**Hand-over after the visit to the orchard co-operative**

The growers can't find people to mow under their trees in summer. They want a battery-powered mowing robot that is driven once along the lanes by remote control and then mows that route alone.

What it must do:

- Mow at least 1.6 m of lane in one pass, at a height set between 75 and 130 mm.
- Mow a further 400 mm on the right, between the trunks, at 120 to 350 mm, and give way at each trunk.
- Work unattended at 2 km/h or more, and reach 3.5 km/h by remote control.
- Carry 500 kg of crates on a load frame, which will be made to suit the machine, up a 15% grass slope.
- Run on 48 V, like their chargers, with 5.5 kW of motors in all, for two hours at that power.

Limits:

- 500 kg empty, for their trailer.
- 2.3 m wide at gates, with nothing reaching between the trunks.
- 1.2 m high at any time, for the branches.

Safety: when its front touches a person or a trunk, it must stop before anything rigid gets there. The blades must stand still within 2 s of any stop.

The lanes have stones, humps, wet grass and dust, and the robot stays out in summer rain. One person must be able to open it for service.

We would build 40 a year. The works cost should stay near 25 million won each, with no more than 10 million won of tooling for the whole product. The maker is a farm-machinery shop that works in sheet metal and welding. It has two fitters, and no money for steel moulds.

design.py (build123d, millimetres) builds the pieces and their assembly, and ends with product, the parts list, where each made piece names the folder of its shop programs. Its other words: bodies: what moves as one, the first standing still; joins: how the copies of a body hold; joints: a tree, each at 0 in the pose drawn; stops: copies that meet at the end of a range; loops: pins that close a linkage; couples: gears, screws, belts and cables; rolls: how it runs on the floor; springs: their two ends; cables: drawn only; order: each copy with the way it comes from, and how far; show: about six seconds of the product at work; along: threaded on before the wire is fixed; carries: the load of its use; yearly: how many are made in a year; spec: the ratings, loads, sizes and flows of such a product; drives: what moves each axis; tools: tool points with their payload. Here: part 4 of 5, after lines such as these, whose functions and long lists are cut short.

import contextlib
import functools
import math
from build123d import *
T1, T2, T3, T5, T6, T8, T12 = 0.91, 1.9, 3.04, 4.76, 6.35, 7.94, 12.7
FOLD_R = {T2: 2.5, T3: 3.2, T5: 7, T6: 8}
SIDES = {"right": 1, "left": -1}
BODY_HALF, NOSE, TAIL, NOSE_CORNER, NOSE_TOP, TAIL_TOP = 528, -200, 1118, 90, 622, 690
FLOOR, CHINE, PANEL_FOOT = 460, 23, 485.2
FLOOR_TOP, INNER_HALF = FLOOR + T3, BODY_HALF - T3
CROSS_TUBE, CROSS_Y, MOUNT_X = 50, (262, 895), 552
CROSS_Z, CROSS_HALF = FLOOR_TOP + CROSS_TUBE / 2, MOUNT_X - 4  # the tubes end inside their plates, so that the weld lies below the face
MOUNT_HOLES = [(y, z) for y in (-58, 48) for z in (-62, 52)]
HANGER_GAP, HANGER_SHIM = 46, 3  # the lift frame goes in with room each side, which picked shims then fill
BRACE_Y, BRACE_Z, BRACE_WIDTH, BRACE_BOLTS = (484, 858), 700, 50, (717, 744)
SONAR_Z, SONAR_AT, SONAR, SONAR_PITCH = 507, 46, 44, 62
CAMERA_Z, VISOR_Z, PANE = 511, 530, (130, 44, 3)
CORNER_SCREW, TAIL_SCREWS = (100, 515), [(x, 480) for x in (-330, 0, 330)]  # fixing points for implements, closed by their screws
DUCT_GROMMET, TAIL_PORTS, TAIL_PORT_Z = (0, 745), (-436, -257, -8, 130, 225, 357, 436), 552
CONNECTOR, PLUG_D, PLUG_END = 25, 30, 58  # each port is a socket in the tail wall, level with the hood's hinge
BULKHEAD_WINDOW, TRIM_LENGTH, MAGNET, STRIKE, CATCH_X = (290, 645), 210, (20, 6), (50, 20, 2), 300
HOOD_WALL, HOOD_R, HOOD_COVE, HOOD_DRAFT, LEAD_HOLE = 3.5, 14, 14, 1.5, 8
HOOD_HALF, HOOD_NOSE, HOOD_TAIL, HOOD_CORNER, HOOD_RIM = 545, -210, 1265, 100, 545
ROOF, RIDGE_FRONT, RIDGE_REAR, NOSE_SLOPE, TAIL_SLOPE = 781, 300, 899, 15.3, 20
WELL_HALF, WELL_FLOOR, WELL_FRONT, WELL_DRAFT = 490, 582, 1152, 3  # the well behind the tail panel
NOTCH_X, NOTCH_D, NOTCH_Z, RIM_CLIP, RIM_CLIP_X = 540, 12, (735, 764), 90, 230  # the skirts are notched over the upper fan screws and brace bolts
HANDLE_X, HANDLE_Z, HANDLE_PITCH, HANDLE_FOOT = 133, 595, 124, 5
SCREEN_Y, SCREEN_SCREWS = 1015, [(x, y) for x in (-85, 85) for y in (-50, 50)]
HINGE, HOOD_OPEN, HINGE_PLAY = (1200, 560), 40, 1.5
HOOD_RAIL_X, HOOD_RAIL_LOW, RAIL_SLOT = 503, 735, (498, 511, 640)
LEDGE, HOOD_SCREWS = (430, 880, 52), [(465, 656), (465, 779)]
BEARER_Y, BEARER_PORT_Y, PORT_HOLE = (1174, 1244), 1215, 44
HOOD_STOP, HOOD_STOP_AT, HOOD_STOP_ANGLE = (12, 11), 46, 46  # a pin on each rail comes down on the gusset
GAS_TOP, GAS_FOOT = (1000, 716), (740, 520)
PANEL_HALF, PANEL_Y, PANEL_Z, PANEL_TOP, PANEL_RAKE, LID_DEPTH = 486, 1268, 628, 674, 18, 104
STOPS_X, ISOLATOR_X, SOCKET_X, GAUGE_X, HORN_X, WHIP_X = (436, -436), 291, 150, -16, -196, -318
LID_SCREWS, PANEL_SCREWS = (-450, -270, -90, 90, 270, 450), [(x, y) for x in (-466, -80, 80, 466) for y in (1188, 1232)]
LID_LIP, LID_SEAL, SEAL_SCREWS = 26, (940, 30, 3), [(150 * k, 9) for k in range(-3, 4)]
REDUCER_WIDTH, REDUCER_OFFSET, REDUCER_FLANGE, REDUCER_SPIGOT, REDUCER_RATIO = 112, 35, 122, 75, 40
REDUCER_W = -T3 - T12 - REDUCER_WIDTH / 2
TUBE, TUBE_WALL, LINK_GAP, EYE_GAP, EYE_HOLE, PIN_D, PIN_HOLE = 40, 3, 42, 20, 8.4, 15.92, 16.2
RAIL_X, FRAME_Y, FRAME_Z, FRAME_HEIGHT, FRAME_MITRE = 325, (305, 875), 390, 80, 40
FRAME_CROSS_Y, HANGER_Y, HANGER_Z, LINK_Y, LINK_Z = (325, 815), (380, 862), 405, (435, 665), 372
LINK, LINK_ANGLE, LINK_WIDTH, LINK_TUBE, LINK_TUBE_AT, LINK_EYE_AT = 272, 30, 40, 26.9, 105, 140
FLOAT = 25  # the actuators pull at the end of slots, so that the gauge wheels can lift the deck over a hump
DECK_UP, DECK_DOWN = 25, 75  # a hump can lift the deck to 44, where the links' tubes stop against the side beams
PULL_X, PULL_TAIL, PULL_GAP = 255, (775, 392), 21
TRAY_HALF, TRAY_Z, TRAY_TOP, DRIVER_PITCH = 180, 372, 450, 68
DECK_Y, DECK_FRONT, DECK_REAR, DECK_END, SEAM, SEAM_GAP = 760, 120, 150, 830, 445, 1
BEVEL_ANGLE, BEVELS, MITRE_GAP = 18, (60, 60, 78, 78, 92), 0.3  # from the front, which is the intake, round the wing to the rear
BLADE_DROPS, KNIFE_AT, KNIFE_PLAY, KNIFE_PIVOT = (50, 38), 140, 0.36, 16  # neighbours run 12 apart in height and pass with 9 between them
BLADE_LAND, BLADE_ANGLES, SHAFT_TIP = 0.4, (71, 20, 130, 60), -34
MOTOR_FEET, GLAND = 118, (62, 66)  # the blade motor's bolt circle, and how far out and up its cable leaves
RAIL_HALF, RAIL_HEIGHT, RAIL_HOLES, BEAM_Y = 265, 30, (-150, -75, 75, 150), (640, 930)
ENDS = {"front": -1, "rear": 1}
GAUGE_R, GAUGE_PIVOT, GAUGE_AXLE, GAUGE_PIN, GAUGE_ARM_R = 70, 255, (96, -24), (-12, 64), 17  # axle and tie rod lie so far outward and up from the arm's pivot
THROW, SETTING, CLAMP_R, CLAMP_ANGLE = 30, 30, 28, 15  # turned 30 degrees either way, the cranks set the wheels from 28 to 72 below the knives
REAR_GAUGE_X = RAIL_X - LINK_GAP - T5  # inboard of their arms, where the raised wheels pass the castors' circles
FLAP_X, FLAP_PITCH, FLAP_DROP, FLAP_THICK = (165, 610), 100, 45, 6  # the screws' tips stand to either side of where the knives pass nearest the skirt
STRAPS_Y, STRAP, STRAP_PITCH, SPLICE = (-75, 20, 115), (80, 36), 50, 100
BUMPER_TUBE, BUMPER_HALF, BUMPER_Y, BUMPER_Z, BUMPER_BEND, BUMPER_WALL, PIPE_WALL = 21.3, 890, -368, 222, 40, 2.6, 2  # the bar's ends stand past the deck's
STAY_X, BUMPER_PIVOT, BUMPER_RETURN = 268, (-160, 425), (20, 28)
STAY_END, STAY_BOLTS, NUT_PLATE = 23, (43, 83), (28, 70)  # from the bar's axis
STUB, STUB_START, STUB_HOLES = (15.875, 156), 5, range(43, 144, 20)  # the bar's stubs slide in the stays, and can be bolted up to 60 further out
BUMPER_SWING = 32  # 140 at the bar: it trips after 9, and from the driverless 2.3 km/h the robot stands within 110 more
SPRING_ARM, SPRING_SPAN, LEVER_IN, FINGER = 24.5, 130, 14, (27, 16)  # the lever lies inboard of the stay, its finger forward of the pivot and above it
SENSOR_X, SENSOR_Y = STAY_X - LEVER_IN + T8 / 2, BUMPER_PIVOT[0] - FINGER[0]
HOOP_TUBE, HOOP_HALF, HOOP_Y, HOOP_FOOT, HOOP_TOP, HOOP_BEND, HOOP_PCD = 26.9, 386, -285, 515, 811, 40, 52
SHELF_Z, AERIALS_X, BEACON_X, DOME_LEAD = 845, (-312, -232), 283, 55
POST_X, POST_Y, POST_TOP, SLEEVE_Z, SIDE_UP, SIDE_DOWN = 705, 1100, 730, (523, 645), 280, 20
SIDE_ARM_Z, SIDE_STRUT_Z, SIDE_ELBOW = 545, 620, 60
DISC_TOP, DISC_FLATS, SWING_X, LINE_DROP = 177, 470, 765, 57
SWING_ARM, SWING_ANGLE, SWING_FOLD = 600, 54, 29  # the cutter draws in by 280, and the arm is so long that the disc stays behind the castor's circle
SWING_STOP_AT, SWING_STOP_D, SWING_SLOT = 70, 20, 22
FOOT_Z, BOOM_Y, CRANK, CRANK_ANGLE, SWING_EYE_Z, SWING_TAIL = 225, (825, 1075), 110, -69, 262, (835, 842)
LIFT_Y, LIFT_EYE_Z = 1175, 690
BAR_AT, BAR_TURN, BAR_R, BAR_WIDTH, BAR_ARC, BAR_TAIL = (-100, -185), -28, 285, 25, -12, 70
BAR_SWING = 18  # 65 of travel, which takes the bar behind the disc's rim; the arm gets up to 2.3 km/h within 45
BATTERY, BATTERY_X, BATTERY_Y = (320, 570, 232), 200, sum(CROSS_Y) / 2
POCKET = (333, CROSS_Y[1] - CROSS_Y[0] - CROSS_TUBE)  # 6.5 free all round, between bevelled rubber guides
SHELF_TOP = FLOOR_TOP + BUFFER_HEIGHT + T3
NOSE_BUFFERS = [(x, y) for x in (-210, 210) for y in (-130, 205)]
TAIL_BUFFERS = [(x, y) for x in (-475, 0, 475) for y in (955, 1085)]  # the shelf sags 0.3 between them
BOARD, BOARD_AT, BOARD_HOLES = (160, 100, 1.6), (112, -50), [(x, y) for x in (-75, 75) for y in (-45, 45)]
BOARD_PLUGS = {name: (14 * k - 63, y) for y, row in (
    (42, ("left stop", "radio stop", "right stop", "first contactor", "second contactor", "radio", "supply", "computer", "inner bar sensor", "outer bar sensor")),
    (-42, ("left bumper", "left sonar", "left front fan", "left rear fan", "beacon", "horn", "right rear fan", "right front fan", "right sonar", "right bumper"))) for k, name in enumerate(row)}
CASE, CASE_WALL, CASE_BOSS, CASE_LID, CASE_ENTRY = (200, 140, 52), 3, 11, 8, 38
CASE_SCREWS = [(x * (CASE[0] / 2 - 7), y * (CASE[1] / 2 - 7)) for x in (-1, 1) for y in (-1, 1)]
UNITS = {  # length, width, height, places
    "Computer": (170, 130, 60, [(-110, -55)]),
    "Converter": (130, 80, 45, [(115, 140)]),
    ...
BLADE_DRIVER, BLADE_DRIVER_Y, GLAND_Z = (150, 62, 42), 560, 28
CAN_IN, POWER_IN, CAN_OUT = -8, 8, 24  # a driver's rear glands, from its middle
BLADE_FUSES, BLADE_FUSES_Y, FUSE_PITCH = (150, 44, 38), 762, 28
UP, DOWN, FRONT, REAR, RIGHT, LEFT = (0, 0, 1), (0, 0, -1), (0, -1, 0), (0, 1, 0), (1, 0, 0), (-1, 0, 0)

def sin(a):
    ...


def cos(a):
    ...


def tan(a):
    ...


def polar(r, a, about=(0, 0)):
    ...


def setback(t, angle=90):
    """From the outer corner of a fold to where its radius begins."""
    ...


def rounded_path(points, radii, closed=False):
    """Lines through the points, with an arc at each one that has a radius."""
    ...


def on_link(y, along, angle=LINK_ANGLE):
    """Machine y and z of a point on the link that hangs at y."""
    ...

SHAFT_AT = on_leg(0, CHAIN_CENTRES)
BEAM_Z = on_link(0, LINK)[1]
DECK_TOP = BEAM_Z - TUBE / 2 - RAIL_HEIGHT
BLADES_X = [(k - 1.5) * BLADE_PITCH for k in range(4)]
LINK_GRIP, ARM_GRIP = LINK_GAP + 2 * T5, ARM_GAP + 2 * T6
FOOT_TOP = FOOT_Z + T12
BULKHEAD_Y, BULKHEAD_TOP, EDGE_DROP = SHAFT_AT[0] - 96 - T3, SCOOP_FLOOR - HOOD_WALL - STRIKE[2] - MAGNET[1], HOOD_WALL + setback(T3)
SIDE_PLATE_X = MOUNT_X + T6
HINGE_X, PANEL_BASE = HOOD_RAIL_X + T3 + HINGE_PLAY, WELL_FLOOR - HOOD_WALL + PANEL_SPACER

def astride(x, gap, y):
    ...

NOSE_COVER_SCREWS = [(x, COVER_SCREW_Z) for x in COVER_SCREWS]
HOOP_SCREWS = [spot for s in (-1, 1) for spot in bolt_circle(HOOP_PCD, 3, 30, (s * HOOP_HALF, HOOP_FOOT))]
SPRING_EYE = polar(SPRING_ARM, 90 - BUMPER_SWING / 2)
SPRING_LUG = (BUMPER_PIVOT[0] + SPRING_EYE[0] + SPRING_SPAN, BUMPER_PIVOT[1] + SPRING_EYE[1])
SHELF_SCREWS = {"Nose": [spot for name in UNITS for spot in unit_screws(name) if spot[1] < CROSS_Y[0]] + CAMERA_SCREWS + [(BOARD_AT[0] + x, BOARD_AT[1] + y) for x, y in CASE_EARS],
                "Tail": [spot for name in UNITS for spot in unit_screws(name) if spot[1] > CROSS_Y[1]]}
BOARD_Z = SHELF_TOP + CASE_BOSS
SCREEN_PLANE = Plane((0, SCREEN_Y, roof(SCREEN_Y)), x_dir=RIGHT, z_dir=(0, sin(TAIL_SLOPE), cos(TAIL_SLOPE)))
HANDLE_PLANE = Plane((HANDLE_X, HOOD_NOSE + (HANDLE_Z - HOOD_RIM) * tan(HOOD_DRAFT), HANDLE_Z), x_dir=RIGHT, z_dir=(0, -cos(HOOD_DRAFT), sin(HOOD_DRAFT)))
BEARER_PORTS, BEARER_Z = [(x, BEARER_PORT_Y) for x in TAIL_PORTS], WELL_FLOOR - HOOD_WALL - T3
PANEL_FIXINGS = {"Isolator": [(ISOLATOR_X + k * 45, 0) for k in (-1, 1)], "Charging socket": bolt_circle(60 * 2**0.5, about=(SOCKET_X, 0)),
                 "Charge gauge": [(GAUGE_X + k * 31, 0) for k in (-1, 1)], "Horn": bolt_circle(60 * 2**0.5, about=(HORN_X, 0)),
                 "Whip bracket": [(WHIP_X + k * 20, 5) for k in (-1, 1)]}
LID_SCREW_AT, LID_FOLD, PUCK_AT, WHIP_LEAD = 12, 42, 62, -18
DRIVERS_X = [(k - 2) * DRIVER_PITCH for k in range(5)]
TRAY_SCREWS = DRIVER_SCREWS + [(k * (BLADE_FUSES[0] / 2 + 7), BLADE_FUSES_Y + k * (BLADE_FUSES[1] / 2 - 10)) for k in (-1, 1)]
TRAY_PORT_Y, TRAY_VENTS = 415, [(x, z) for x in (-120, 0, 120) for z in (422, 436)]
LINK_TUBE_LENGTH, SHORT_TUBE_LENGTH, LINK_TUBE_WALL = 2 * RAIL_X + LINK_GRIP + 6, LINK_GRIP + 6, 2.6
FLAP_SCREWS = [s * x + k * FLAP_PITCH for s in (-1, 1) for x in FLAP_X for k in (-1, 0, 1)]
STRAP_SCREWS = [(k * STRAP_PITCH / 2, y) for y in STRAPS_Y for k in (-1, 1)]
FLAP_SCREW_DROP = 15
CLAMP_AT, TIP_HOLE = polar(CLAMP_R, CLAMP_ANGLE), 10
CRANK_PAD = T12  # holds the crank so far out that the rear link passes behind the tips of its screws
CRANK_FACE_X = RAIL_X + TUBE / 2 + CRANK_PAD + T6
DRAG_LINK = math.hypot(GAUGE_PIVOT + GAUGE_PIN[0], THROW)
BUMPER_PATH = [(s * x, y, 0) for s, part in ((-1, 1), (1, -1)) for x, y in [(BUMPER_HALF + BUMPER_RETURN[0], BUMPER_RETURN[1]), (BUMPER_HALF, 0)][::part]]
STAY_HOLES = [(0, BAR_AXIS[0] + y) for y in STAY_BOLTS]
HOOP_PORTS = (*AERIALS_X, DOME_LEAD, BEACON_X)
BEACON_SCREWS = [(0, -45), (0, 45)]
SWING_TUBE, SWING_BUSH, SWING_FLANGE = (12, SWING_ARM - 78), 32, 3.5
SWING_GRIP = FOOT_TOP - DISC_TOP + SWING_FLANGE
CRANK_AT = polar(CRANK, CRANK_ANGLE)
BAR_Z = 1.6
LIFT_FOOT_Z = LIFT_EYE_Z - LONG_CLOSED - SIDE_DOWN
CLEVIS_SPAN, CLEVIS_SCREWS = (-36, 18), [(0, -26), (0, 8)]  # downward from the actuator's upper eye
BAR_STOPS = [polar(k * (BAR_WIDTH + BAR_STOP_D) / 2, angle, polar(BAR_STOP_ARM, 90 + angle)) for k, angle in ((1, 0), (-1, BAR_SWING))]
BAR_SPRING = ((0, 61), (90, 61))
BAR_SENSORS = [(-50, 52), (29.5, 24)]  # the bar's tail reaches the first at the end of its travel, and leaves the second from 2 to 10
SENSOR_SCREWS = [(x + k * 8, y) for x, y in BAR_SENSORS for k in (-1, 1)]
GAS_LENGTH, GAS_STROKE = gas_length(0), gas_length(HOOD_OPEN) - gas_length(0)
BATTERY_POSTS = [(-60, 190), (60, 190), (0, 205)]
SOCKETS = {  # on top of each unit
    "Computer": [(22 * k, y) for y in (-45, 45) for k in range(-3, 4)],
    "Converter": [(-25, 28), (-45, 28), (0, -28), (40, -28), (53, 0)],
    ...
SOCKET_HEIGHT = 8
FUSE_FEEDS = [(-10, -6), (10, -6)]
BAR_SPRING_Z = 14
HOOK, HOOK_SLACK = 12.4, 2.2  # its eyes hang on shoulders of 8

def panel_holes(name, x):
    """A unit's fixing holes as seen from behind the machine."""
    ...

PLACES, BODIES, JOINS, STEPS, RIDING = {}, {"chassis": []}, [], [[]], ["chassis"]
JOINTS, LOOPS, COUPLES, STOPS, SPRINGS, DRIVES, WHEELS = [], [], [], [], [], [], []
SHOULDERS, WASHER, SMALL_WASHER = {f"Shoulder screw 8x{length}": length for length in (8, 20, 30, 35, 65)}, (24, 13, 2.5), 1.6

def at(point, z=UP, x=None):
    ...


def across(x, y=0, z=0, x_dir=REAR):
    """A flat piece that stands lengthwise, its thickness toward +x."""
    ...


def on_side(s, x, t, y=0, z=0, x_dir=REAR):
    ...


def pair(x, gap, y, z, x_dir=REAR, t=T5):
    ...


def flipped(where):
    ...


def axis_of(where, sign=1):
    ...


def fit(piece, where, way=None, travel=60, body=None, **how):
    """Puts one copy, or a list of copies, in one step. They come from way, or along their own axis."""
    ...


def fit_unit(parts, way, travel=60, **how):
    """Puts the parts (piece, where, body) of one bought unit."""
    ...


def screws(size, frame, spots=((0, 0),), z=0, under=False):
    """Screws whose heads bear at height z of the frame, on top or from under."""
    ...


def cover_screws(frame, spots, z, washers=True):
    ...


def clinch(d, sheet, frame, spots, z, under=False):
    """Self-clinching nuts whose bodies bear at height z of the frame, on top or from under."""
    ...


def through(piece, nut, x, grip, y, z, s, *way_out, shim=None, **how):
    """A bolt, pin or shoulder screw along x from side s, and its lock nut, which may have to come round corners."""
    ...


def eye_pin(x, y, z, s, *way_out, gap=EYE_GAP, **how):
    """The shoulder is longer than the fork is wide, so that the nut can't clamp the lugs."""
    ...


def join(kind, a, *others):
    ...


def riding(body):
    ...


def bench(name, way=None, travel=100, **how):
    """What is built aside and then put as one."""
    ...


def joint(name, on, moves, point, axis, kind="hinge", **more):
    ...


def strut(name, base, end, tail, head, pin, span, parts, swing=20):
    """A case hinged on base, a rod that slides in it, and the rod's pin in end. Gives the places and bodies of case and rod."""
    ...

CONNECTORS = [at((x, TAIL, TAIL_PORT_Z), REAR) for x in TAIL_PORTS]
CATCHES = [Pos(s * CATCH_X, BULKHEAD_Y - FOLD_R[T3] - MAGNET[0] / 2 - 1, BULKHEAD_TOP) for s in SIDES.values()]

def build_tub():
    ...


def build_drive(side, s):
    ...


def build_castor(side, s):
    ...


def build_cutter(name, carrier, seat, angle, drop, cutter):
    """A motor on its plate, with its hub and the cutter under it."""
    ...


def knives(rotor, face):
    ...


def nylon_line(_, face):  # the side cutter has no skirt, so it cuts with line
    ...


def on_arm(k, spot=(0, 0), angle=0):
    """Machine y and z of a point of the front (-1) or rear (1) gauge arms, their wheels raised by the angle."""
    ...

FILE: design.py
def crank_pin(k, angle=0):
    return polar(THROW, angle - 90 * k, (DECK_Y, BEAM_Z))


def arm_angle(k, setting):
    """How far the cranks, turned by setting, raise the arms."""
    def toward_pin(angle):
        (y, z), (a, b), arm = on_arm(k), crank_pin(k, angle), math.hypot(*GAUGE_PIN)
        span = math.hypot(a - y, b - z)
        return math.atan2(b - z, k * (a - y)) - math.acos((arm**2 + span**2 - DRAG_LINK**2) / (2 * arm * span))
    return math.degrees(toward_pin(setting) - toward_pin(0))


def build_gauge_arms(end, k):
    """Four arms on one tie rod, and their two wheels."""
    body, (y, z) = f"{end} gauge arms", on_arm(k, GAUGE_AXLE)
    with riding(body):
        with bench(body, (0, k, 0)):
            tie = fit("Tie rod", across(-CRANK_FACE_X, *on_arm(k, GAUGE_PIN)))
            for s in SIDES.values():
                for x, _ in astride(RAIL_X, LINK_GAP, 0):
                    join("weld", fit("Gauge arm", at((s * x - k * T5 / 2, *on_arm(k)), (k, 0, 0), (0, k, 0)), (s, 0, 0), 80), tie)
        joint(body, "deck", body, (0, *on_arm(k)), (k, 0, 0), range=[arm_angle(k, a) for a in (SETTING, -SETTING)])
        for side, s in SIDES.items():
            name, hub = f"{side} {end} gauge wheel", across(s * (RAIL_X if k < 0 else REAR_GAUGE_X), y, z)
            through("Link pin", "Lock nut M12", s * RAIL_X, LINK_GRIP, *on_arm(k), s)
            fit_unit([("Gauge centre", hub, name), ("Gauge tyre", hub, name), ("Gauge sleeve", hub * Pos(Z=-LINK_GAP / 2))], DOWN, 130)
            if k < 0:
                through("Bolt M12x70", "Lock nut M12", s * RAIL_X, LINK_GRIP, y, z, s)
            else:
                fit("Arm spacer", across(s * RAIL_X - LINK_GAP / 2, y, z), DOWN, 130)
                through("Bolt M12x110", "Lock nut M12", s * (RAIL_X - LINK_GAP / 2), LINK_GRIP + LINK_GAP, y, z, s, shim=("Washer M12", WASHER[2]))
            joint(name, body, name, hub.position, RIGHT)


def build_setting(side, s):
    """A crank whose two drag links turn the front and the rear gauge arms together."""
    name, out = f"{side} setting crank", (s, 0, 0)
    face = lambda spot: at((s * CRANK_FACE_X, *spot), out, REAR)
    clamp = face((DECK_Y + CLAMP_AT[0], BEAM_Z + CLAMP_AT[1]))
    crank = fit("Setting crank", on_side(s, CRANK_FACE_X - T6, T6, DECK_Y, BEAM_Z), out, body=name)
    with riding("deck"):
        fit("Shoulder screw 8x8", face((DECK_Y, BEAM_Z)) * Pos(Z=-T6), travel=25)
        fit("Washer M8", clamp, travel=10)
        bolt, = screws("Bolt M8x16", clamp, z=SMALL_WASHER)
    joint(name, "deck", name, face((DECK_Y, BEAM_Z)).position, RIGHT, range=[-SETTING, SETTING], holds_by=[crank, crank.replace("Setting crank", "Crank pad")])
    STOPS.extend({"joint": name, "at": value, "between": [crank, bolt]} for value in (-SETTING, SETTING))
    for end, k in ENDS.items():
        link, start, pin = f"{side} {end} drag link", crank_pin(k), on_arm(k, GAUGE_PIN)
        pivots = ((name, face(start)), (f"{end} gauge arms", face(pin)))
        for body, where in pivots:
            fit("Bar shim", where, travel=10, body=body)
        fit("Drag link", on_side(s, CRANK_FACE_X + 1, T6, *start, Vector(0, *pin) - Vector(0, *start)), out, body=link)
        for body, where in pivots:
            fit("Shoulder screw 8x8", where, travel=25, body=body)
        joint(link, name, link, face(start).position, RIGHT, range=[-SETTING - 5, SETTING + 5])
        LOOPS.append({"between": [link, f"{end} gauge arms"], "at": list(face(pin).position), "axis": list(RIGHT)})


def build_deck():
    top, plate = Pos(0, DECK_Y, DECK_TOP), Pos(0, DECK_Y, DECK_TOP - T3)
    skirt = top * at((0, *polar(BEVELS[-1], -BEVEL_ANGLE, (DECK_REAR + setback(T3), -setback(T3) - FLAP_SCREW_DROP))), REAR, LEFT)

    def sheet(piece, left, right):
        name = fit(piece, plate)
        clinch(6, name, skirt, [(-x, 0) for x in FLAP_SCREWS if left < x < right], -T3, under=True)
        join("weld", fit("Motor pad", [plate * Pos(x, 0, -T8) for x in BLADES_X if left < x < right], DOWN), name)
        return name

    deck = sheet("Deck", -SEAM, SEAM)
    for s in SIDES.values():
        x, out = s * RAIL_X, (s, 0, 0)
        rail = fit("Rail", at((x, DECK_Y - RAIL_HALF, DECK_TOP + RAIL_HEIGHT / 2), REAR, RIGHT), UP)
        beam = fit("Deck beam", at((x, BEAM_Y[0], BEAM_Z), REAR, RIGHT), UP)
        join("weld", deck, rail, fit("Splice bar", plate * Pos(s * SEAM, 0, -T6), DOWN))
        join("weld", beam, rail, fit("Crank pad", on_side(s, RAIL_X + TUBE / 2, CRANK_PAD, DECK_Y, BEAM_Z), out))
        pivots = [across(x - TUBE / 2, *on_arm(k)) for k in ENDS.values()]
        for boss, bush in zip(fit("Rail boss", pivots, out), fit("Bush", pivots, out)):
            join("weld", boss, rail)
            join("press", bush, boss)
        join("press", fit("Bush", [across(x - TUBE / 2, *on_link(y, LINK)) for y in LINK_Y], out), beam)
    for side, s in SIDES.items():
        with bench(f"{side} wing", (s, 0, 0)):
            sheet(f"{side.title()} wing", *sorted((s * SEAM, s * DECK_END)))
        fit("Deck strap", [top * Pos(s * SEAM, y) for y in STRAPS_Y], travel=20)
        screws("Button screw M6x16", top * Pos(X=s * SEAM), STRAP_SCREWS, T3)
    fit("Flap", [skirt * Pos(X=s * x) for s in SIDES.values() for x in FLAP_X], travel=20)
    cover_screws(skirt, [(x, 0) for x in FLAP_SCREWS], HOOD_WALL, washers=False)
    for end, k in ENDS.items():
        build_gauge_arms(end, k)
    for k in (1, 3, 0, 2):  # the high rotors first
        build_cutter(f"blade {k + 1}", "deck", top * Pos(X=BLADES_X[k]), BLADE_ANGLES[k], BLADE_DROPS[k % 2], knives)


LINK_RANGE = [LINK_ANGLE - math.degrees(math.asin((LINK_Z - BEAM_Z - rise) / LINK)) for rise in (-DECK_DOWN, DECK_UP)]
PULL_LENGTH = math.dist(PULL_TAIL, on_link(LINK_Y[0], LINK_EYE_AT))
PULL_RANGE = [math.dist(PULL_TAIL, on_link(LINK_Y[0], LINK_EYE_AT, LINK_ANGLE - a)) - PULL_LENGTH for a in LINK_RANGE[::-1]]

HUMP = 4
HUMP_FLOAT = LINK_EYE_AT * tan(HUMP)


def floats(travel):
    return {f"{side} deck float.slide": travel for side in SIDES}


def build_mower():
    along = (0, cos(LINK_ANGLE), -sin(LINK_ANGLE))
    beams = fit("Side beam", [at((s * RAIL_X, FRAME_Y[0], FRAME_Z), REAR, UP) for s in SIDES.values()])
    cross = fit("Cross beam", [across(TUBE / 2 - RAIL_X, y, FRAME_Z) for y in FRAME_CROSS_Y], UP)
    join("weld", beams, *cross)
    with bench("tray", UP):
        tray = fit("Tray", Pos(Z=TRAY_Z))
        clinch(5, tray, Pos(), TRAY_SCREWS, TRAY_Z, under=True)
    join("weld", tray, *cross)
    for beam, s in zip(beams, SIDES.values()):
        join("weld", fit("Pull lug", pair(s * PULL_X, PULL_GAP, *PULL_TAIL, DOWN), UP), cross[1])
    for beam, s in zip(beams, SIDES.values()):
        join("press", fit("Bush", [across(s * RAIL_X - TUBE / 2, y, LINK_Z) for y in LINK_Y], (s, 0, 0)), beam)
        fit("Frame sleeve", [across(s * RAIL_X - TUBE / 2, y, HANGER_Z) for y in HANGER_Y], (s, 0, 0))
    join("snap", fit("Grommet", [Pos(x, TRAY_PORT_Y, TRAY_Z) for x in DRIVERS_X], travel=20), tray)
    fit("Blade driver", [at((x, BLADE_DRIVER_Y, TRAY_Z + T3), UP, REAR) for x in DRIVERS_X])
    fit("Blade fuse box", Pos(0, BLADE_FUSES_Y, TRAY_Z + T3), travel=90)
    screws("Cap screw M5x10", Pos(), TRAY_SCREWS, TRAY_Z + T3 + 4)
    for side, s in SIDES.items():
        body, x, middle = f"{side} rear link", s * RAIL_X, on_link(LINK_Y[1], LINK_TUBE_AT)
        with riding(body):
            with bench(body, DOWN):
                tube = fit("Short link tube", across(x - SHORT_TUBE_LENGTH / 2, *middle))
                for k, where in zip((-1, 1), pair(x, LINK_GAP, LINK_Y[1], LINK_Z, along)):
                    join("weld", fit("Link plate", where, (k, 0, 0), 120), tube)
                    join("press", fit("Link plug", at((x + k * SHORT_TUBE_LENGTH / 2, *middle), (k, 0, 0)), travel=15), tube)
            through("Link pin", "Lock nut M12", x, LINK_GRIP, LINK_Y[1], LINK_Z, s)
    with riding("front links"):
        with bench("front links", DOWN):
            middle = on_link(LINK_Y[0], LINK_TUBE_AT)
            tube = fit("Link tube", across(-LINK_TUBE_LENGTH / 2, *middle))
            for s in SIDES.values():
                lugs = [("Link lug", w) for w in pair(s * PULL_X, PULL_GAP, *middle, along)[::s]]
                for piece, where in lugs + [("Link plate", w) for w in pair(s * RAIL_X, LINK_GAP, LINK_Y[0], LINK_Z, along)[::s]]:
                    join("weld", fit(piece, where, (s, 0, 0), 120), tube)
                join("press", fit("Link plug", at((s * LINK_TUBE_LENGTH / 2, *middle), (s, 0, 0)), travel=15), tube)
        for s in SIDES.values():
            through("Link pin", "Lock nut M12", s * RAIL_X, LINK_GRIP, LINK_Y[0], LINK_Z, s)
    joint("deck lift", "chassis", "front links", (0, LINK_Y[0], LINK_Z), RIGHT, range=LINK_RANGE, after=floats(0))
    joint("deck pivot", "front links", "deck", (0, *on_link(LINK_Y[0], LINK)), LEFT, range=LINK_RANGE, after=floats(0))
    for side, s in SIDES.items():
        body = f"{side} rear link"
        joint(body, "chassis", body, (s * RAIL_X, LINK_Y[1], LINK_Z), RIGHT, range=LINK_RANGE, after=floats(0))
        LOOPS.append({"between": [body, "deck"], "at": [s * RAIL_X, *on_link(LINK_Y[1], LINK)], "axis": list(RIGHT)})
    for k, (side, s) in enumerate(SIDES.items()):
        name, slot, x, head = f"{side} deck actuator", f"{side} deck float", s * PULL_X, on_link(LINK_Y[0], LINK_EYE_AT)
        joint(slot, "front links", slot, (x, *head), (0, -sin(LINK_ANGLE), -cos(LINK_ANGLE)), "turn-slide", about=list(RIGHT), range={"slide": [0, FLOAT], "turn": [-20, 20]}, holds_by="load")
        parts = strut(name, "chassis", slot, (x, *PULL_TAIL), (x, *head), LEFT, PULL_RANGE, ("Actuator", "Actuator rod"))
        DRIVES.append({"joint": "deck lift", "by": fit_unit(parts, UP, 160), "rated": 200, "peak": 250, "speed": 5, "brake": True})  # 2,000 N on an arm of 100; its worm is the brake
        eye_pin(x, *PULL_TAIL, -s, [0, 0, 80], gap=PULL_GAP, path=[[-s * 45, 0, 0], [0, 0, 80]])
        with riding(slot):
            pin = eye_pin(x, *head, -s, [0, 0, -80], shim=("Washer M6", SMALL_WASHER), gap=PULL_GAP)
        STOPS.extend({"joint": f"{slot}.slide", "at": value, "between": [pin, f"Link lug-{2 * k + 1}"]} for value in (0, FLOAT))
    with riding("deck"), bench("deck", DOWN):
        build_deck()
    for y in LINK_Y:
        for side, s in SIDES.items():
            with riding("front links" if y == LINK_Y[0] else f"{side} rear link"):
                through("Link pin", "Lock nut M12", s * RAIL_X, LINK_GRIP, *on_link(y, LINK), s, [-s * 120, 0, 0], [0, 0, 30], [0, -500 if y == LINK_Y[0] else 400, 0])
    for side, s in SIDES.items():
        build_setting(side, s)

def build_bumper():
    y, z = BUMPER_PIVOT
    eye = (y + SPRING_EYE[0], z + SPRING_EYE[1])
    anchor = lambda s, spot: fit("Shoulder screw 8x20", at((s * (STAY_X - LEVER_IN + T8), *spot), (s, 0, 0)), travel=40)
    fit("Bumper sensor", [Pos(s * SENSOR_X, SENSOR_Y, FLOOR_TOP) for s in SIDES.values()], travel=30)
    fit("Sensor nut", [at((s * SENSOR_X, SENSOR_Y, FLOOR), DOWN, REAR) for s in SIDES.values()], travel=25)
    with riding("bumper"), bench("bumper", path=[[0, 20, 0], [0, 0, -10], [0, 10, 0], [0, 0, -100]]):
        bar = fit("Bumper bar", Pos(0, BUMPER_Y, BUMPER_Z))
        join("weld", fit("Bumper stub", [at((s * STAY_X, BUMPER_Y, BUMPER_Z), REAR, UP) for s in SIDES.values()]), bar)
        for end, bend in (BUMPER_PATH[:2], BUMPER_PATH[:1:-1]):
            join("press", fit("Bumper plug", Pos(0, BUMPER_Y, BUMPER_Z) * at(end, Vector(end) - Vector(bend)), travel=15), bar)
        for k, (side, s) in enumerate(SIDES.items(), 1):
            x = s * (STAY_X + 5)
            with bench(f"{side} stay", REAR, STUB[1]):
                stay = fit("Bumper stay", Pos(s * STAY_X, y, z))
                sleeve = fit("Bumper sleeve", across(s * STAY_X - TUBE / 2, y, z), UP)
                lever = fit("Bumper lever", on_side(s, STAY_X - LEVER_IN, T8, y, z), (0, sin(15), cos(15)))
                join("weld", sleeve, stay, lever)
                join("press", fit("Bush", across(s * STAY_X - TUBE / 2, y, z), (s, 0, 0)), sleeve)
            STOPS.append({"joint": "bumper", "at": 0, "between": [stay, f"Stop bar-{k}"]})
            STOPS.append({"joint": "bumper", "at": BUMPER_SWING, "between": [lever, f"Spring lug-{k}"]})
            fit("Nut plate", Pos(s * STAY_X, BUMPER_Y + sum(STAY_BOLTS) / 2, BUMPER_Z - BUMPER_TUBE / 2 - T6), DOWN, 20)
            screws("Bolt M6x30", Pos(s * STAY_X, y, BUMPER_Z), STAY_HOLES, BUMPER_TUBE / 2)
            spring = fit("Bumper spring", across(x, eye[0] + HOOK_SLACK, eye[1]), UP, 30)
            SPRINGS.append({"copy": spring, "from": ["bumper", [x, *eye]], "to": ["chassis", [x, *SPRING_LUG]]})
            anchor(s, eye)
    for s in SIDES.values():
        through("Link pin", "Lock nut M12", s * STAY_X, LINK_GRIP, y, z, s)
        anchor(s, SPRING_LUG)
    joint("bumper", "chassis", "bumper", (0, y, z), RIGHT, range=[0, BUMPER_SWING])


def sonar_place(s):
    along = (SONAR_AT + setback(T3, 45)) * cos(45)
    return at((s * (BODY_HALF - NOSE_CORNER + along), NOSE + along, SONAR_Z), (s, -1, 0), (1, s, 0))


def build_electrics():
    for s in SIDES.values():
        fit("Sonar", sonar_place(s), axis_of(sonar_place(s), -1), 25)
        screws("Button screw M4x10", sonar_place(s), [(0, k * SONAR_PITCH / 2) for k in (-1, 1)])
        corner = sonar_place(s) * Pos(s * (CORNER_SCREW[0] - SONAR_AT), CORNER_SCREW[1] - SONAR_Z)
        screws("Cap screw M6x12", corner)
        fit("Lock nut M6", flipped(corner) * Pos(Z=T3), travel=15)
    fit("Buffer", [Pos(*spot, FLOOR_TOP) for spot in NOSE_BUFFERS + TAIL_BUFFERS], travel=15)
    for end, buffers in (("Nose", NOSE_BUFFERS), ("Tail", TAIL_BUFFERS)):
        with bench(f"{end.lower()} electrics", path=[[0, 0, 45], [0, 260 if end == "Nose" else -40, 0], [0, 0, 300]]):
            plate = fit(f"{end} shelf", Pos(Z=SHELF_TOP - T3))
            clinch(5, plate, Pos(), SHELF_SCREWS[end], SHELF_TOP - T3, under=True)
            if end == "Nose":
                case, board = Pos(*BOARD_AT, SHELF_TOP), Pos(*BOARD_AT, BOARD_Z)
                fit("Board case", case)
                fit("Control board", board)
                screws("Cap screw M3x6", board, BOARD_HOLES, BOARD[2])
                fit("Case lid", case * Pos(Z=CASE[2]))
                screws("Button screw M4x16", case, CASE_SCREWS, CASE[2] + CASE_LID)
                fit("Camera", Pos(Z=SHELF_TOP))
            for name, (*_, spots) in UNITS.items():
                if (spots[0][1] < CROSS_Y[0]) == (end == "Nose"):
                    fit(name, [Pos(*spot, SHELF_TOP) for spot in spots])
            screws("Cap screw M5x10", Pos(), SHELF_SCREWS[end], SHELF_TOP + 4)
        screws("Button screw M6x8", Pos(), buffers, SHELF_TOP)
    for k, s in enumerate(SIDES.values()):
        pocket = Pos(s * BATTERY_X, BATTERY_Y, FLOOR_TOP)
        for n, angle in enumerate((-90, 90)):
            join("glue", fit("Battery guide", pocket * Rot(Z=angle) * Pos(Y=-POCKET[0] / 2)), f"Battery stop-{2 * k + n + 1}")
            join("glue", fit("Battery guide", pocket * Rot(Z=angle + 90) * Pos(0, -POCKET[1] / 2, 20)), f"Cross tube-{n + 1}")
    fit("Battery", [Pos(s * BATTERY_X, BATTERY_Y, FLOOR_TOP) for s in SIDES.values()], travel=330)
    for k, y in enumerate(BRACE_Y):
        with bench(f"brace {k + 1}", UP):
            brace = fit("Brace", Pos(0, y, BRACE_Z))
            for s in SIDES.values():
                clinch(6, brace, at((s * INNER_HALF, y, 0), (-s, 0, 0), UP), [(z, 0) for z in BRACE_BOLTS], T3)
            join("glue", fit("Battery pad", Pos(0, y, BRACE_Z), DOWN), brace)
        for s in SIDES.values():
            fit("Bolt M6x10", [at((s * BODY_HALF, y, z), (s, 0, 0)) for z in BRACE_BOLTS], travel=15)


def build_nose():
    face = at((0, NOSE, 0), FRONT, RIGHT)
    with bench("nose cover", FRONT):
        cover = fit("Nose cover", face)
        join("weld", fit("Visor", Pos(0, NOSE - T2, VISOR_Z), FRONT), cover)
    screws("Cap screw M6x10", face, NOSE_COVER_SCREWS, T2)
    with bench("hoop", FRONT):
        hoop = fit("Hoop", Pos(0, HOOP_Y, HOOP_TOP))
        join("weld", fit("Hoop flange", [face * Pos(s * HOOP_HALF, HOOP_FOOT) for s in SIDES.values()], REAR), hoop)
        for piece, x in (("Aerial shelf", sum(AERIALS_X) / 2), ("Beacon shelf", BEACON_X), ("Dome shelf", 0)):
            seat = fit(piece, Pos(x, HOOP_Y, SHELF_Z - T3))
            join("weld", seat, hoop)
        join("weld", fit("Dome stud", Pos(0, HOOP_Y, SHELF_Z)), seat)
        for x in HOOP_PORTS:
            join("press", fit("Lead bush", Pos(x, HOOP_Y, HOOP_TOP + HOOP_TUBE / 2), path=[[0, 0, 6], [0, -80, 0]]), hoop)
        fit("Aerial", [Pos(x, HOOP_Y, SHELF_Z) for x in AERIALS_X])
        fit("Thin nut M8", [at((x, HOOP_Y, SHELF_Z - T3), DOWN) for x in AERIALS_X], path=[[0, 0, -7], [0, -80, 0]])
        fit("Dome", Pos(0, HOOP_Y, SHELF_Z + 8))
        beacon = Pos(BEACON_X, HOOP_Y, SHELF_Z)
        fit_unit([("Beacon base", beacon), ("Beacon lens", beacon)], UP)
        screws("Button screw M5x10", beacon, BEACON_SCREWS, -T3, under=True)
    screws("Cap screw M6x12", face, HOOP_SCREWS, T5)


def panel_face(x, z=0):
    return at((x, PANEL_Y, PANEL_Z + z), REAR, LEFT)


LID = at((0, PANEL_Y, PANEL_TOP), (0, sin(PANEL_RAKE), cos(PANEL_RAKE)), LEFT) * Pos(Y=setback(T2, 90 - PANEL_RAKE) - 2)
WHIP_AT = (WHIP_X, PANEL_Y + FOLD_R[T3] + T3 + 19, PANEL_Z + 38 + setback(T3))


LID_HOLES = [(x, LID_SCREW_AT + 2) for x in LID_SCREWS]
LIP = LID * Pos(0, LID_DEPTH, -FOLD_R[T2]) * Rot(X=-LID_FOLD) * Pos(Z=FOLD_R[T2])


def build_hood_frame():
    with bench("hood frame", UP, 300):
        bearer = fit("Panel bearer", Pos(Z=BEARER_Z))
        clinch(6, bearer, Pos(), PANEL_SCREWS, BEARER_Z, under=True)
        for side, s in SIDES.items():
            rail = fit(f"{side.title()} hood rail", across(s * HOOD_RAIL_X), (s, 0, 0))
            clinch(6, rail, Pos(), [(s * x, y) for x, y in HOOD_SCREWS], ROOF - HOOD_WALL - T3, under=True)
            stop = fit("Hood stop", at((s * HOOD_RAIL_X, *polar(HOOD_STOP_AT, HOOD_STOP_ANGLE, HINGE)), (s, 0, 0)))
            join("weld", rail, bearer, stop)
            STOPS.append({"joint": "hood", "at": HOOD_OPEN, "between": [stop, stop.replace("stop", "gusset")]})
        join("snap", fit("Grommet", [Pos(*spot, BEARER_Z) for spot in BEARER_PORTS], travel=20), bearer)
    joint("hood", "chassis", "hood", (0, *HINGE), LEFT, range=[0, HOOD_OPEN], holds_by=["Gas spring-1", "Gas spring rod-1"])
    for side, s in SIDES.items():
        name, x, inward = f"{side} gas spring", s * (HOOD_RAIL_X - EYE_GAP / 2), (-s, 0, 0)
        fit("Shoulder screw 8x8", at((s * HINGE_X, *HINGE), inward), path=[[-s * 80, 0, 0], [0, 0, -40], [0, 300, 0]], body="chassis")
        parts = strut(name, "hood", "chassis", (x, *GAS_TOP), (x, *GAS_FOOT), RIGHT, [0, GAS_STROKE], ("Gas spring", "Gas spring rod"), HOOD_OPEN)
        fit_unit(parts, None, path=[[-s * 90, 0, 0], [0, 185, 140], [0, 0, 300]])
        for body, spot in (("hood", GAS_TOP), ("chassis", GAS_FOOT)):
            fit("Shoulder screw 8x20", at((s * HOOD_RAIL_X, *spot), inward), path=[[-s * 80, 0, 0], [0, 0, 320]], body=body)
        fit("Lock nut M6", at((s * (HOOD_RAIL_X + T3), *GAS_TOP), (s, 0, 0)), path=[[s * 8.4, 0, 0], [0, 0, 100]])


def build_hood():
    hood = fit("Hood", Pos())
    strikes = fit("Strike plate", [where * Pos(Z=MAGNET[1]) for where in CATCHES], DOWN, 200)
    join("glue", strikes, hood)
    STOPS.extend({"joint": "hood", "at": 0, "between": [strike, f"Hood magnet-{k}"]} for k, strike in enumerate(strikes, 1))
    join("clamp", fit("Rim clip", [Pos(s * RIM_CLIP_X, HOOD_TAIL, HOOD_RIM) * Rot(X=HOOD_DRAFT) for s in SIDES.values()], (0, sin(HOOD_DRAFT), -cos(HOOD_DRAFT)), 15), hood)
    fit("Handle", HANDLE_PLANE.location)
    screws("Button screw M5x8", HANDLE_PLANE.location, [(k * HANDLE_PITCH / 2, 0) for k in (-1, 1)], -HOOD_WALL, under=True)
    fit("Screen", SCREEN_PLANE.location)
    screws("Button screw M5x10", SCREEN_PLANE.location, SCREEN_SCREWS, -HOOD_WALL, under=True)
    fit("Gland", flipped(SCREEN_PLANE.location), travel=20)


def build_tail_panel():
    fit("Panel spacer", [Pos(*spot, WELL_FLOOR - HOOD_WALL) for spot in PANEL_SCREWS], travel=10)
    with bench("tail panel", UP, 250):
        inside = at((0, PANEL_Y, PANEL_Z), FRONT, RIGHT)
        panel = fit("Tail panel", inside)
        clinch(4, panel, inside, sum(PANEL_FIXINGS.values(), []), T2)
        clinch(4, panel, LID, LID_HOLES, -T2, under=True)
        for x in STOPS_X:
            fit("Stop collar", panel_face(x), travel=20)
            fit("Stop button", panel_face(x), travel=40)
            fit("Stop contacts", panel_face(x), FRONT, 40)
        fit_unit([("Isolator", panel_face(ISOLATOR_X)), ("Isolator key", panel_face(ISOLATOR_X) * Rot(Z=-12))], REAR)
        fit_unit([("Charging socket", panel_face(SOCKET_X)), ("Socket cap", panel_face(SOCKET_X))], REAR)
        for piece, x in (("Charge gauge", GAUGE_X), ("Horn", HORN_X), ("Whip bracket", WHIP_X)):
            fit(piece, panel_face(x))
        for piece, thick in (("Isolator", 5), ("Charging socket", 5), ("Charge gauge", 3), ("Horn", 5), ("Whip bracket", T3)):
            screws("Button screw M4x10", panel_face(0), panel_holes(piece, 0), thick)
        join("press", fit("Lead bush", panel_face(WHIP_X, WHIP_LEAD) * Pos(Z=T3), travel=15), "Whip bracket-1")
        fit("Whip", Pos(*WHIP_AT))
        fit("Thin nut M6", flipped(Pos(*WHIP_AT)) * Pos(Z=T3), travel=10)
    screws("Button screw M6x16", Pos(), PANEL_SCREWS, PANEL_BASE + T2)


def close_tail():
    fit("Connector plug", CONNECTORS, path=[[0, 20, 0], [0, 0, -30], [0, 200, 0]], body="chassis")
    with bench("panel lid", axis_of(LID), 60):
        lid = fit("Panel lid", LID)
        fit("Lid seal", LIP, axis_of(LIP, -1), 20)
        screws("Cap screw M4x12", LIP, SEAL_SCREWS, T2)
        fit("Lock nut M4", [flipped(LIP * Pos(*spot, -LID_SEAL[2])) for spot in SEAL_SCREWS], travel=15)
        join("glue", fit("Puck", LID * Pos(0, PUCK_AT, T2)), lid)
    screws("Cap screw M4x8", LID, LID_HOLES, T2)


SWING = Location((SWING_X, POST_Y, DISC_TOP), (0, 0, SWING_ANGLE))
DISC = SWING * Pos(X=SWING_ARM)
BAR = DISC * Rot(Z=BAR_TURN) * Pos(*BAR_AT)


def crank_at(angle=0):
    return (*polar(CRANK, SWING_ANGLE + CRANK_ANGLE + angle, (SWING_X, POST_Y)), SWING_EYE_Z)


SWING_STROKE = math.dist(crank_at(SWING_FOLD)[:2], SWING_TAIL) - math.dist(crank_at()[:2], SWING_TAIL)


def build_side_cutter():
    disc = fit("Disc", DISC * Pos(Z=-T3))
    join("weld", fit("Motor pad", DISC * Pos(Z=-T3 - T8), DOWN), disc)
    arm = fit("Swing arm", SWING * at((SWING_TUBE[0], 0, TUBE / 2), RIGHT, REAR), UP)
    hub = fit("Swing hub", SWING)
    crank = fit("Crank", SWING * Pos(Z=TUBE))
    join("weld", arm, disc, hub, crank)
    join("weld", crank, fit("Crank post", SWING * Pos(*CRANK_AT, TUBE + T6)))
    stop = fit("Swing stop", SWING * Pos(SWING_STOP_AT, 0, TUBE))
    join("weld", stop, crank)
    STOPS.extend({"joint": "side swing", "at": value, "between": [stop, "Post foot-1"]} for value in (0, SWING_FOLD))
    join("press", fit("Swing bush", SWING, DOWN), hub)
    build_cutter("side blade", "side arm", DISC * Rot(Z=90), 30, BLADE_DROPS[1], nylon_line)
    fit("Nylon washer", BAR)
    bar = fit("Contact bar", BAR * Pos(Z=BAR_Z), body="contact bar")
    fit("Bar shim", BAR * Pos(Z=BAR_Z + T5))
    fit("Wave washer", BAR * Pos(Z=BAR_Z + T5 + 1))
    fit("Shoulder screw 8x8", BAR, travel=25)
    stops = screws("Cap screw M6x12", BAR, BAR_STOPS)
    STOPS.extend({"joint": "contact bar", "at": value, "between": [bar, stop]} for value, stop in zip((0, BAR_SWING), stops))
    fit("Bar sensor", [BAR * Pos(*spot) for spot in BAR_SENSORS])
    screws("Cap screw M4x25", BAR, SENSOR_SCREWS, 16)
    ends = [BAR * Pos(*spot, BAR_SPRING_Z) for spot in BAR_SPRING]
    SPRINGS.append({"copy": fit("Bar spring", ends[0]), "from": ["contact bar", list(ends[0].position)], "to": ["side arm", list(ends[1].position)]})
    fit("Spring post", BAR * Pos(*BAR_SPRING[0], BAR_Z + T5), body="contact bar")
    fit("Long spring post", BAR * Pos(*BAR_SPRING[1]))
    for d, spots in ((4, SENSOR_SCREWS), (5, BAR_SPRING[1:]), (6, [(0, 0), *BAR_STOPS])):
        fit(f"Lock nut M{d}", [flipped(BAR * Pos(*spot, -T3)) for spot in spots], travel=15)
    joint("contact bar", "side arm", "contact bar", BAR.position, UP, range=[0, BAR_SWING])


def build_side_module():
    plate = fit("Side plate", across(MOUNT_X, CROSS_Y[1], CROSS_Z))
    strut_tube = fit("Side strut", across(SIDE_PLATE_X, POST_Y, SIDE_STRUT_Z))
    inner = fit("Inner elbow", at((SIDE_PLATE_X, CROSS_Y[1], SIDE_ARM_Z), RIGHT, FRONT))
    middle = fit("Middle elbow", at((POST_X - SIDE_ELBOW, CROSS_Y[1], SIDE_ARM_Z), (1, 1, 0), (1, -1, 0)), UP)
    outer = fit("Outer elbow", at((POST_X, CROSS_Y[1] + SIDE_ELBOW, SIDE_ARM_Z), REAR, RIGHT), UP)
    sleeve = fit("Post sleeve", Pos(POST_X, POST_Y, SLEEVE_Z[0]), RIGHT)
    join("weld", plate, strut_tube, inner)
    join("weld", middle, inner, outer)
    join("weld", sleeve, strut_tube, outer, *fit("Lift stay", pair(POST_X, EYE_GAP, LIFT_Y, LIFT_FOOT_Z), REAR))
    join("snap", [fit("Liner", Pos(POST_X, POST_Y, SLEEVE_Z[0]), DOWN), fit("Liner", at((POST_X, POST_Y, SLEEVE_Z[1]), DOWN, RIGHT), UP)], sleeve)
    with riding("side post"):
        with bench("side post", DOWN, 250):
            foot = fit("Post foot", Pos(SWING_X, POST_Y, FOOT_Z))
            post = fit("Post", Pos(POST_X, POST_Y, FOOT_TOP))
            boom = fit("Boom", at((SWING_X, BOOM_Y[0], FOOT_TOP + TUBE / 2), REAR, RIGHT), UP)
            join("weld", foot, post, boom, fit("Swing pin", Pos(SWING_X, POST_Y, FOOT_TOP), UP, 80))
            join("weld", fit("Tail lug", at((*SWING_TAIL, SWING_EYE_Z - EYE_GAP / 2 - T8), UP, REAR), RIGHT), boom)
        head = at((POST_X, POST_Y + TUBE / 2, LIFT_EYE_Z), REAR, RIGHT)
        with bench("clevis", REAR):
            base = fit("Clevis base", head)
            join("weld", fit("Clevis lug", pair(POST_X, EYE_GAP, LIFT_Y, LIFT_EYE_Z), REAR), base)
        screws("Cap screw M6x55", head, CLEVIS_SCREWS, T6)
        fit("Lock nut M6", [flipped(head * Pos(*spot, -TUBE)) for spot in CLEVIS_SCREWS], travel=15)
        join("press", fit("Post plug", Pos(POST_X, POST_Y, POST_TOP), travel=20), post)
        with riding("side arm"), bench("side cutter", DOWN):
            build_side_cutter()
        end = at((SWING_X, POST_Y, FOOT_TOP - SWING_GRIP), DOWN)
        fit("End washer", end, travel=20)
        screws("Bolt M12x30", end, z=T5)
        parts = [("Long actuator", across(POST_X, LIFT_Y, LIFT_EYE_Z, DOWN)), ("Long actuator rod", across(POST_X, LIFT_Y, LIFT_FOOT_Z, DOWN), "chassis")]
        DRIVES.append({"joint": "side lift", "by": fit_unit(parts, REAR), "rated": 1000, "peak": 1200, "speed": 15, "brake": True})  # its worm is the brake
        eye_pin(POST_X, LIFT_Y, LIFT_EYE_Z, 1)
    eye_pin(POST_X, LIFT_Y, LIFT_FOOT_Z, 1)
    # The controller raises the cutter with the deck, so that the boom stays above it
    joint("side lift", "chassis", "side post", (POST_X, POST_Y, SLEEVE_Z[0]), UP, "slide", range=[-SIDE_DOWN, SIDE_UP])
    joint("side swing", "side post", "side arm", SWING.position, UP, range=[0, SWING_FOLD])
    parts = strut("swing actuator", "side post", "side arm", (*SWING_TAIL, SWING_EYE_Z), crank_at(), DOWN, [0, SWING_STROKE], ("Swing actuator", "Swing actuator rod"))
    DRIVES.append({"joint": "swing actuator", "by": fit_unit(parts, UP), "rated": 400, "peak": 500, "speed": 150})
    for body, spot in (("side post", SWING_TAIL), ("side arm", crank_at()[:2])):
        fit("Shoulder screw 8x20", Pos(*spot, SWING_EYE_Z - EYE_GAP / 2), travel=40, body=body)


build_tub()
for side, s in SIDES.items():
    build_drive(side, s)
    build_castor(side, s)
with bench("mower", DOWN, 200):
    build_mower()
for s in SIDES.values():
    for y in HANGER_Y:
        fit("Hanger shim", pair(s * RAIL_X, TUBE, y, HANGER_Z, t=HANGER_SHIM), DOWN)
        through("Bolt M12x80", "Lock nut M12", s * RAIL_X, HANGER_GAP + 2 * T5, y, HANGER_Z, s, [0, 0, -80], [0, -300 if y == HANGER_Y[0] else 600, 0])
build_bumper()
build_electrics()
build_nose()
with riding("hood"):
    build_hood_frame()
    with bench("hood", UP, 450):
        build_hood()
    cover_screws(Pos(), [(s * x, y) for s in SIDES.values() for x, y in HOOD_SCREWS], ROOF)
    build_tail_panel()
    close_tail()
with bench("side module", RIGHT, 200):
    build_side_module()
screws("Bolt M10x25", across(SIDE_PLATE_X, CROSS_Y[1], CROSS_Z), MOUNT_HOLES)


# ---------------------------------------------------------------- cables
# 48 V rail, 115 A: two 50.8 V packs side by side, 200 A fuse, isolator, two contactors in series, fuse block; 35 mm2 cores, and a bus bar for the returns.
#   Traction drivers, 42 A each and 85 A at peak, on 16 mm2 and 80 A; each has a three-phase cable to its motor and one for encoder and brake.
#   Blade fuse box, 32 A and 95 A at peak, on 16 mm2 and 100 A. From it each of the five blade drivers, 6.3 A and 19 A at peak, has 2.5 mm2 and 20 A;
#   each has one cable to its motor, Hall sensors and spring brake, and CAN is looped from one to the next.
#   Actuator driver, on 2.5 mm2 and 15 A: one 24 V bridge and one cable, with limit switches and feedback, for each of the four actuators.
# 24 V rail, 10 A: converter on a 10 A fuse ahead of the contactors, so that the isolator alone wakes the computer and the control board.
#   Control board: outputs for the safety relay's two channels, beacon, horn and four fans; inputs for two sonars and two contact bar sensors.
#   The stop has two channels. In each, a bumper sensor, one contact of either stop button and one of the radio lie in series with the coil of a
#   force-guided relay, which feeds one channel of the safety relay. That has a fused outlet of the converter, and either channel trips it.
#   Its two instant contacts feed the stop lines, one core a channel, to all eight drivers. With either core dead, traction and actuators lose their
#   torque and the motor brakes close, and each blade driver lets its spring brake close and brakes its motor at peak current into the packs, whatever CAN says.
#   Its two off-delay contacts each hold one contactor until the blades stand. The mirror contacts' cores run on past it to the board,
#   which starts only if both its relays and both contactors read open.
#   A held key on the radio bridges the bumper sensors alone, to back the robot off.
# Computer: CAN to all drivers, the board and the charge gauge; leads to the dome, aerials, modem antenna, camera and screen.
# The charging socket feeds each pack on 6 mm2, through a 40 A fuse at the pack's end of the lead and the pack's protection board.
# The tail panel's leads end in seven plugs on the tail wall and bend about the hood's hinge, and the screen's lead hangs in a loop,
# so the hood opens with nothing undone. The other plugs and the cable ties are not drawn

CABLES = []
RED_CORE, BLACK_CORE, ORANGE_SHEATH, STOP_SHEATH = "#b3241c plastic", "black rubber", "#d9701a plastic", "#f0c014 plastic"
DUCT_Y = (CROSS_Y[0] - 40, CROSS_Y[1] + 5)
BARS = (("Fuse block", RED_CORE), ("Bus bar", BLACK_CORE))
LANES = ((x, z) for z in range(584, 690, 11) for x in (-24, -8, 8, 24))


def cable(d, *route, finish=BLACK_CORE, bend=None):
    """Runs straight from point to point with rounded corners. A body's name starts a run on that body; between two runs the cable hangs free."""
    runs, through = [["chassis"]], []
    for item in route:
        if isinstance(item, str):
            runs.append([item])
        else:
            runs[-1].append(Vector(item))
    for body, *points in runs:
        if points:
            path = rounded_path(points, [0, *[(bend or {}).get(k, 3.5 * d) for k in range(1, len(points) - 1)], 0])
            marks = [(edge @ 0, edge % 0) for edge in path.order_edges()] + [(path @ 1, path % 1)]
            through += [[body, [round(v, 1) for v in point], [round(v, 3) for v in way]] for point, way in marks]
    CABLES.append({"d": d, "finish": finish, "through": through})


def socket(unit, k, copy=0):
    (x, y), (dx, dy) = UNITS[unit][3][copy], SOCKETS[unit][k]
    return x + dx, y + dy, SHELF_TOP + UNITS[unit][2] + SOCKET_HEIGHT


def plug(name):
    """The lead from a plug on the board out through the wall of its case."""
    x, y = BOARD_AT[0] + BOARD_PLUGS[name][0], BOARD_PLUGS[name][1]
    return [(x, BOARD_AT[1] + y, BOARD_Z + BOARD[2]), *[(x, BOARD_AT[1] + out, SHELF_TOP + CASE_ENTRY) for out in (y, math.copysign(CASE[1] / 2 + 26, y))]]


def rise(start, z):
    lead = start if isinstance(start, list) else [start]
    return *lead, (*lead[-1][:2], z)


def drop(end, z):
    return rise(end, z)[::-1]


def duct(start):
    """From a socket in the nose, under the bulkhead's arch, to the rear end of the gap between the batteries."""
    (x, z), foot = next(LANES), rise(start, 0)[-1]
    low = min(z, BULKHEAD_WINDOW[1] - 12) if foot[1] < BULKHEAD_Y else z
    return *rise(start, low), *[(foot[0], BULKHEAD_Y + 40, low)] * (low < z), (x, DUCT_Y[0], z), (x, DUCT_Y[1], z)


def to_connector(k, dx=0):
    return (TAIL_PORTS[k] + dx, TAIL - 60, TAIL_PORT_Z), (TAIL_PORTS[k] + dx, TAIL - 16, TAIL_PORT_Z)


def from_plug(k, dx=0):
    """Out of a plug, round the hood's hinge and up through its grommet into the tail panel."""
    x = TAIL_PORTS[k] + dx
    return (x, TAIL + PLUG_END, TAIL_PORT_Z), (x, TAIL + PLUG_END + 1, TAIL_PORT_Z), "hood", over_port(k, dx, BEARER_Z + T3 / 2)


def over_port(k, dx, z):
    return TAIL_PORTS[k] + dx, BEARER_PORT_Y + (z - BEARER_Z - T3 / 2) * tan(25), z


def pole(s, k):
    """Out of a battery's minus (0), plus (1) or charging plug (2)."""
    x, z = s * BATTERY_X + BATTERY_POSTS[k][0], FLOOR_TOP + BATTERY_POSTS[k][1]
    return (x, BATTERY_Y + BATTERY[1] / 2 + 14, z), (x, CROSS_Y[1] + 45, z)

def wire_power():
    for k, s in enumerate(SIDES.values()):
        cable(11, *pole(s, 1), *drop(socket("Fuse holder", 1 - k), pole(s, 1)[0][2]), finish=RED_CORE)
        cable(11, *pole(s, 0), *drop(socket("Bus bar", 3 - k), pole(s, 0)[0][2] - 14))
        cable(8, *pole(s, 2), *drop(socket("Charge fuse", k), pole(s, 2)[0][2]), finish=ORANGE_SHEATH)
        cable(8, *rise(socket("Charge fuse", 2 + k), TAIL_PORT_Z), *to_connector(3, s * 5), finish=ORANGE_SHEATH)
        cable(8, *from_plug(3, s * 5), (SOCKET_X - 10 + s * 5, PANEL_Y - 35, PANEL_Z - 12), finish=ORANGE_SHEATH)
        corner = over_port(5 - k, 0, PANEL_Z)
        cable(11, *from_plug(5 - k), corner, (ISOLATOR_X + s * 22, corner[1], PANEL_Z), finish=RED_CORE)
        for n, (bar, finish) in enumerate(BARS):
            height = 580 + 10 * n
            cable(8, *rise(socket(bar, 5 - 5 * k), height), *drop(socket("Traction driver", n, k), height), finish=finish)
        x, y, z = s * (BODY_HALF + REDUCER_W), SHAFT_AT[0] + REDUCER_FLANGE + 180, SHAFT_AT[1] + REDUCER_OFFSET + 76
        for d, dx, port, finish in ((14, 12, 2, ORANGE_SHEATH), (7, -12, 3, BLACK_CORE)):
            cable(d, (x + dx, y, z), (x + dx, CROSS_Y[1] - 20, z), *drop(socket("Traction driver", port, k), z), finish=finish)
    for start, port, height in ((socket("Fuse holder", 2), 5, 578), (socket("Contactor", 0), 4, 635)):
        cable(11, *rise(start, height), *to_connector(port), finish=RED_CORE)
    cable(11, *rise(socket("Contactor", 1), 603), *drop(socket("Contactor", 0, 1), 603), finish=RED_CORE)
    cable(11, *rise(socket("Contactor", 1, 1), 600), *drop(socket("Fuse block", 2), 600), finish=RED_CORE, bend={1: 25, 2: 25})
    for start, end, finish in (*[(socket("Actuator driver", 5 + n), socket(bar, 1), core) for n, (bar, core) in enumerate(BARS)], (socket("Converter", 0), socket("Control fuse", 1), RED_CORE)):
        route = duct(start)
        cable(5, *route, *drop(end, route[-1][2]), finish=finish)
    cable(5, *rise(socket("Contactor", 3), 582), *drop(socket("Control fuse", 0), 582), finish=RED_CORE)
    cable(5, *rise(socket("Converter", 1), 556), *drop(socket("Actuator driver", 6), 556))
    for k, (end, height) in enumerate(((socket("Computer", 12), 576), (plug("supply"), 562))):
        cable(6, *rise(socket("Converter", 2 + k), height), *drop(end, height))


def wire_mower():
    level, back, front = TRAY_Z + T3 + GLAND_Z, BLADE_DRIVER_Y + BLADE_DRIVER[0] / 2 + 10, BLADE_DRIVER_Y - BLADE_DRIVER[0] / 2 - 10
    fuses, top = BLADE_FUSES_Y - BLADE_FUSES[1] / 2 - 10, TRAY_Z + T3 + BLADE_FUSES[2] + SOCKET_HEIGHT
    for (bar, finish), (x, dy), height in zip(BARS, FUSE_FEEDS, (558, 566)):
        cable(8, *rise(socket(bar, 4), height), (x, CROSS_Y[1] + 40, height), *drop((x, BLADE_FUSES_Y + dy, top), height), finish=finish)
    for k, x in enumerate(DRIVERS_X):
        cable(7, ((k - 2) * FUSE_PITCH, fuses, level), ((k - 2) * FUSE_PITCH, fuses - 18, level), (x + POWER_IN, back + 26, level), (x + POWER_IN, back, level))
    route, x, y = duct(socket("Computer", 7))[:-1], DRIVERS_X[0] + CAN_IN, DUCT_GROMMET[1] - 8
    cable(4, *route, (-20, y, route[-1][2]), (-20, y, 438), (x, back + 60, level + 12), (x, back + 25, level), (x, back, level))
    for a, b in zip(DRIVERS_X, DRIVERS_X[1:]):
        cable(4, (a + CAN_OUT, back, level), (a + CAN_OUT, back + 16, level), (b + CAN_IN, back + 16, level), (b + CAN_IN, back, level))
    down = [[(x, front, level), (x, TRAY_PORT_Y, level), (x, TRAY_PORT_Y, 345)] for x in DRIVERS_X]
    for start, x in zip(down, BLADES_X):
        gland, s, outer = (x, DECK_Y + GLAND[0], DECK_TOP + GLAND[1]), math.copysign(1, x), abs(x) > RAIL_X
        lane, y, high = s * (125 if outer else 140), DECK_Y + (200 if outer else 125), BEAM_Z + 38
        behind = [(lane, y, high), (s * (RAIL_X + 95), y, high), (s * SEAM, y - 20, DECK_TOP + 6), (x, y - 45, DECK_TOP + 10)] if outer else [(lane, y, gland[2]), (x, y, gland[2])]
        cable(8, *start, "deck", (lane, DECK_Y - 190, high), *behind, *[(x, gland[1] + 30, gland[2])] * outer, gland)
    for k, (side, s) in enumerate(SIDES.items()):
        route = duct(socket("Actuator driver", k))[:-1]
        case = PLACES["Actuator"][k] * Pos(38, 40, s * 20)
        x, (_, y, z) = s * 9, case.position
        cable(6, *route, (x, y, route[-1][2]), (x, y, z), (s * TRAY_HALF, y, z), f"{side} deck actuator case", case.position - Vector(s * 10, 0, 0), case.position)
    return down[4]
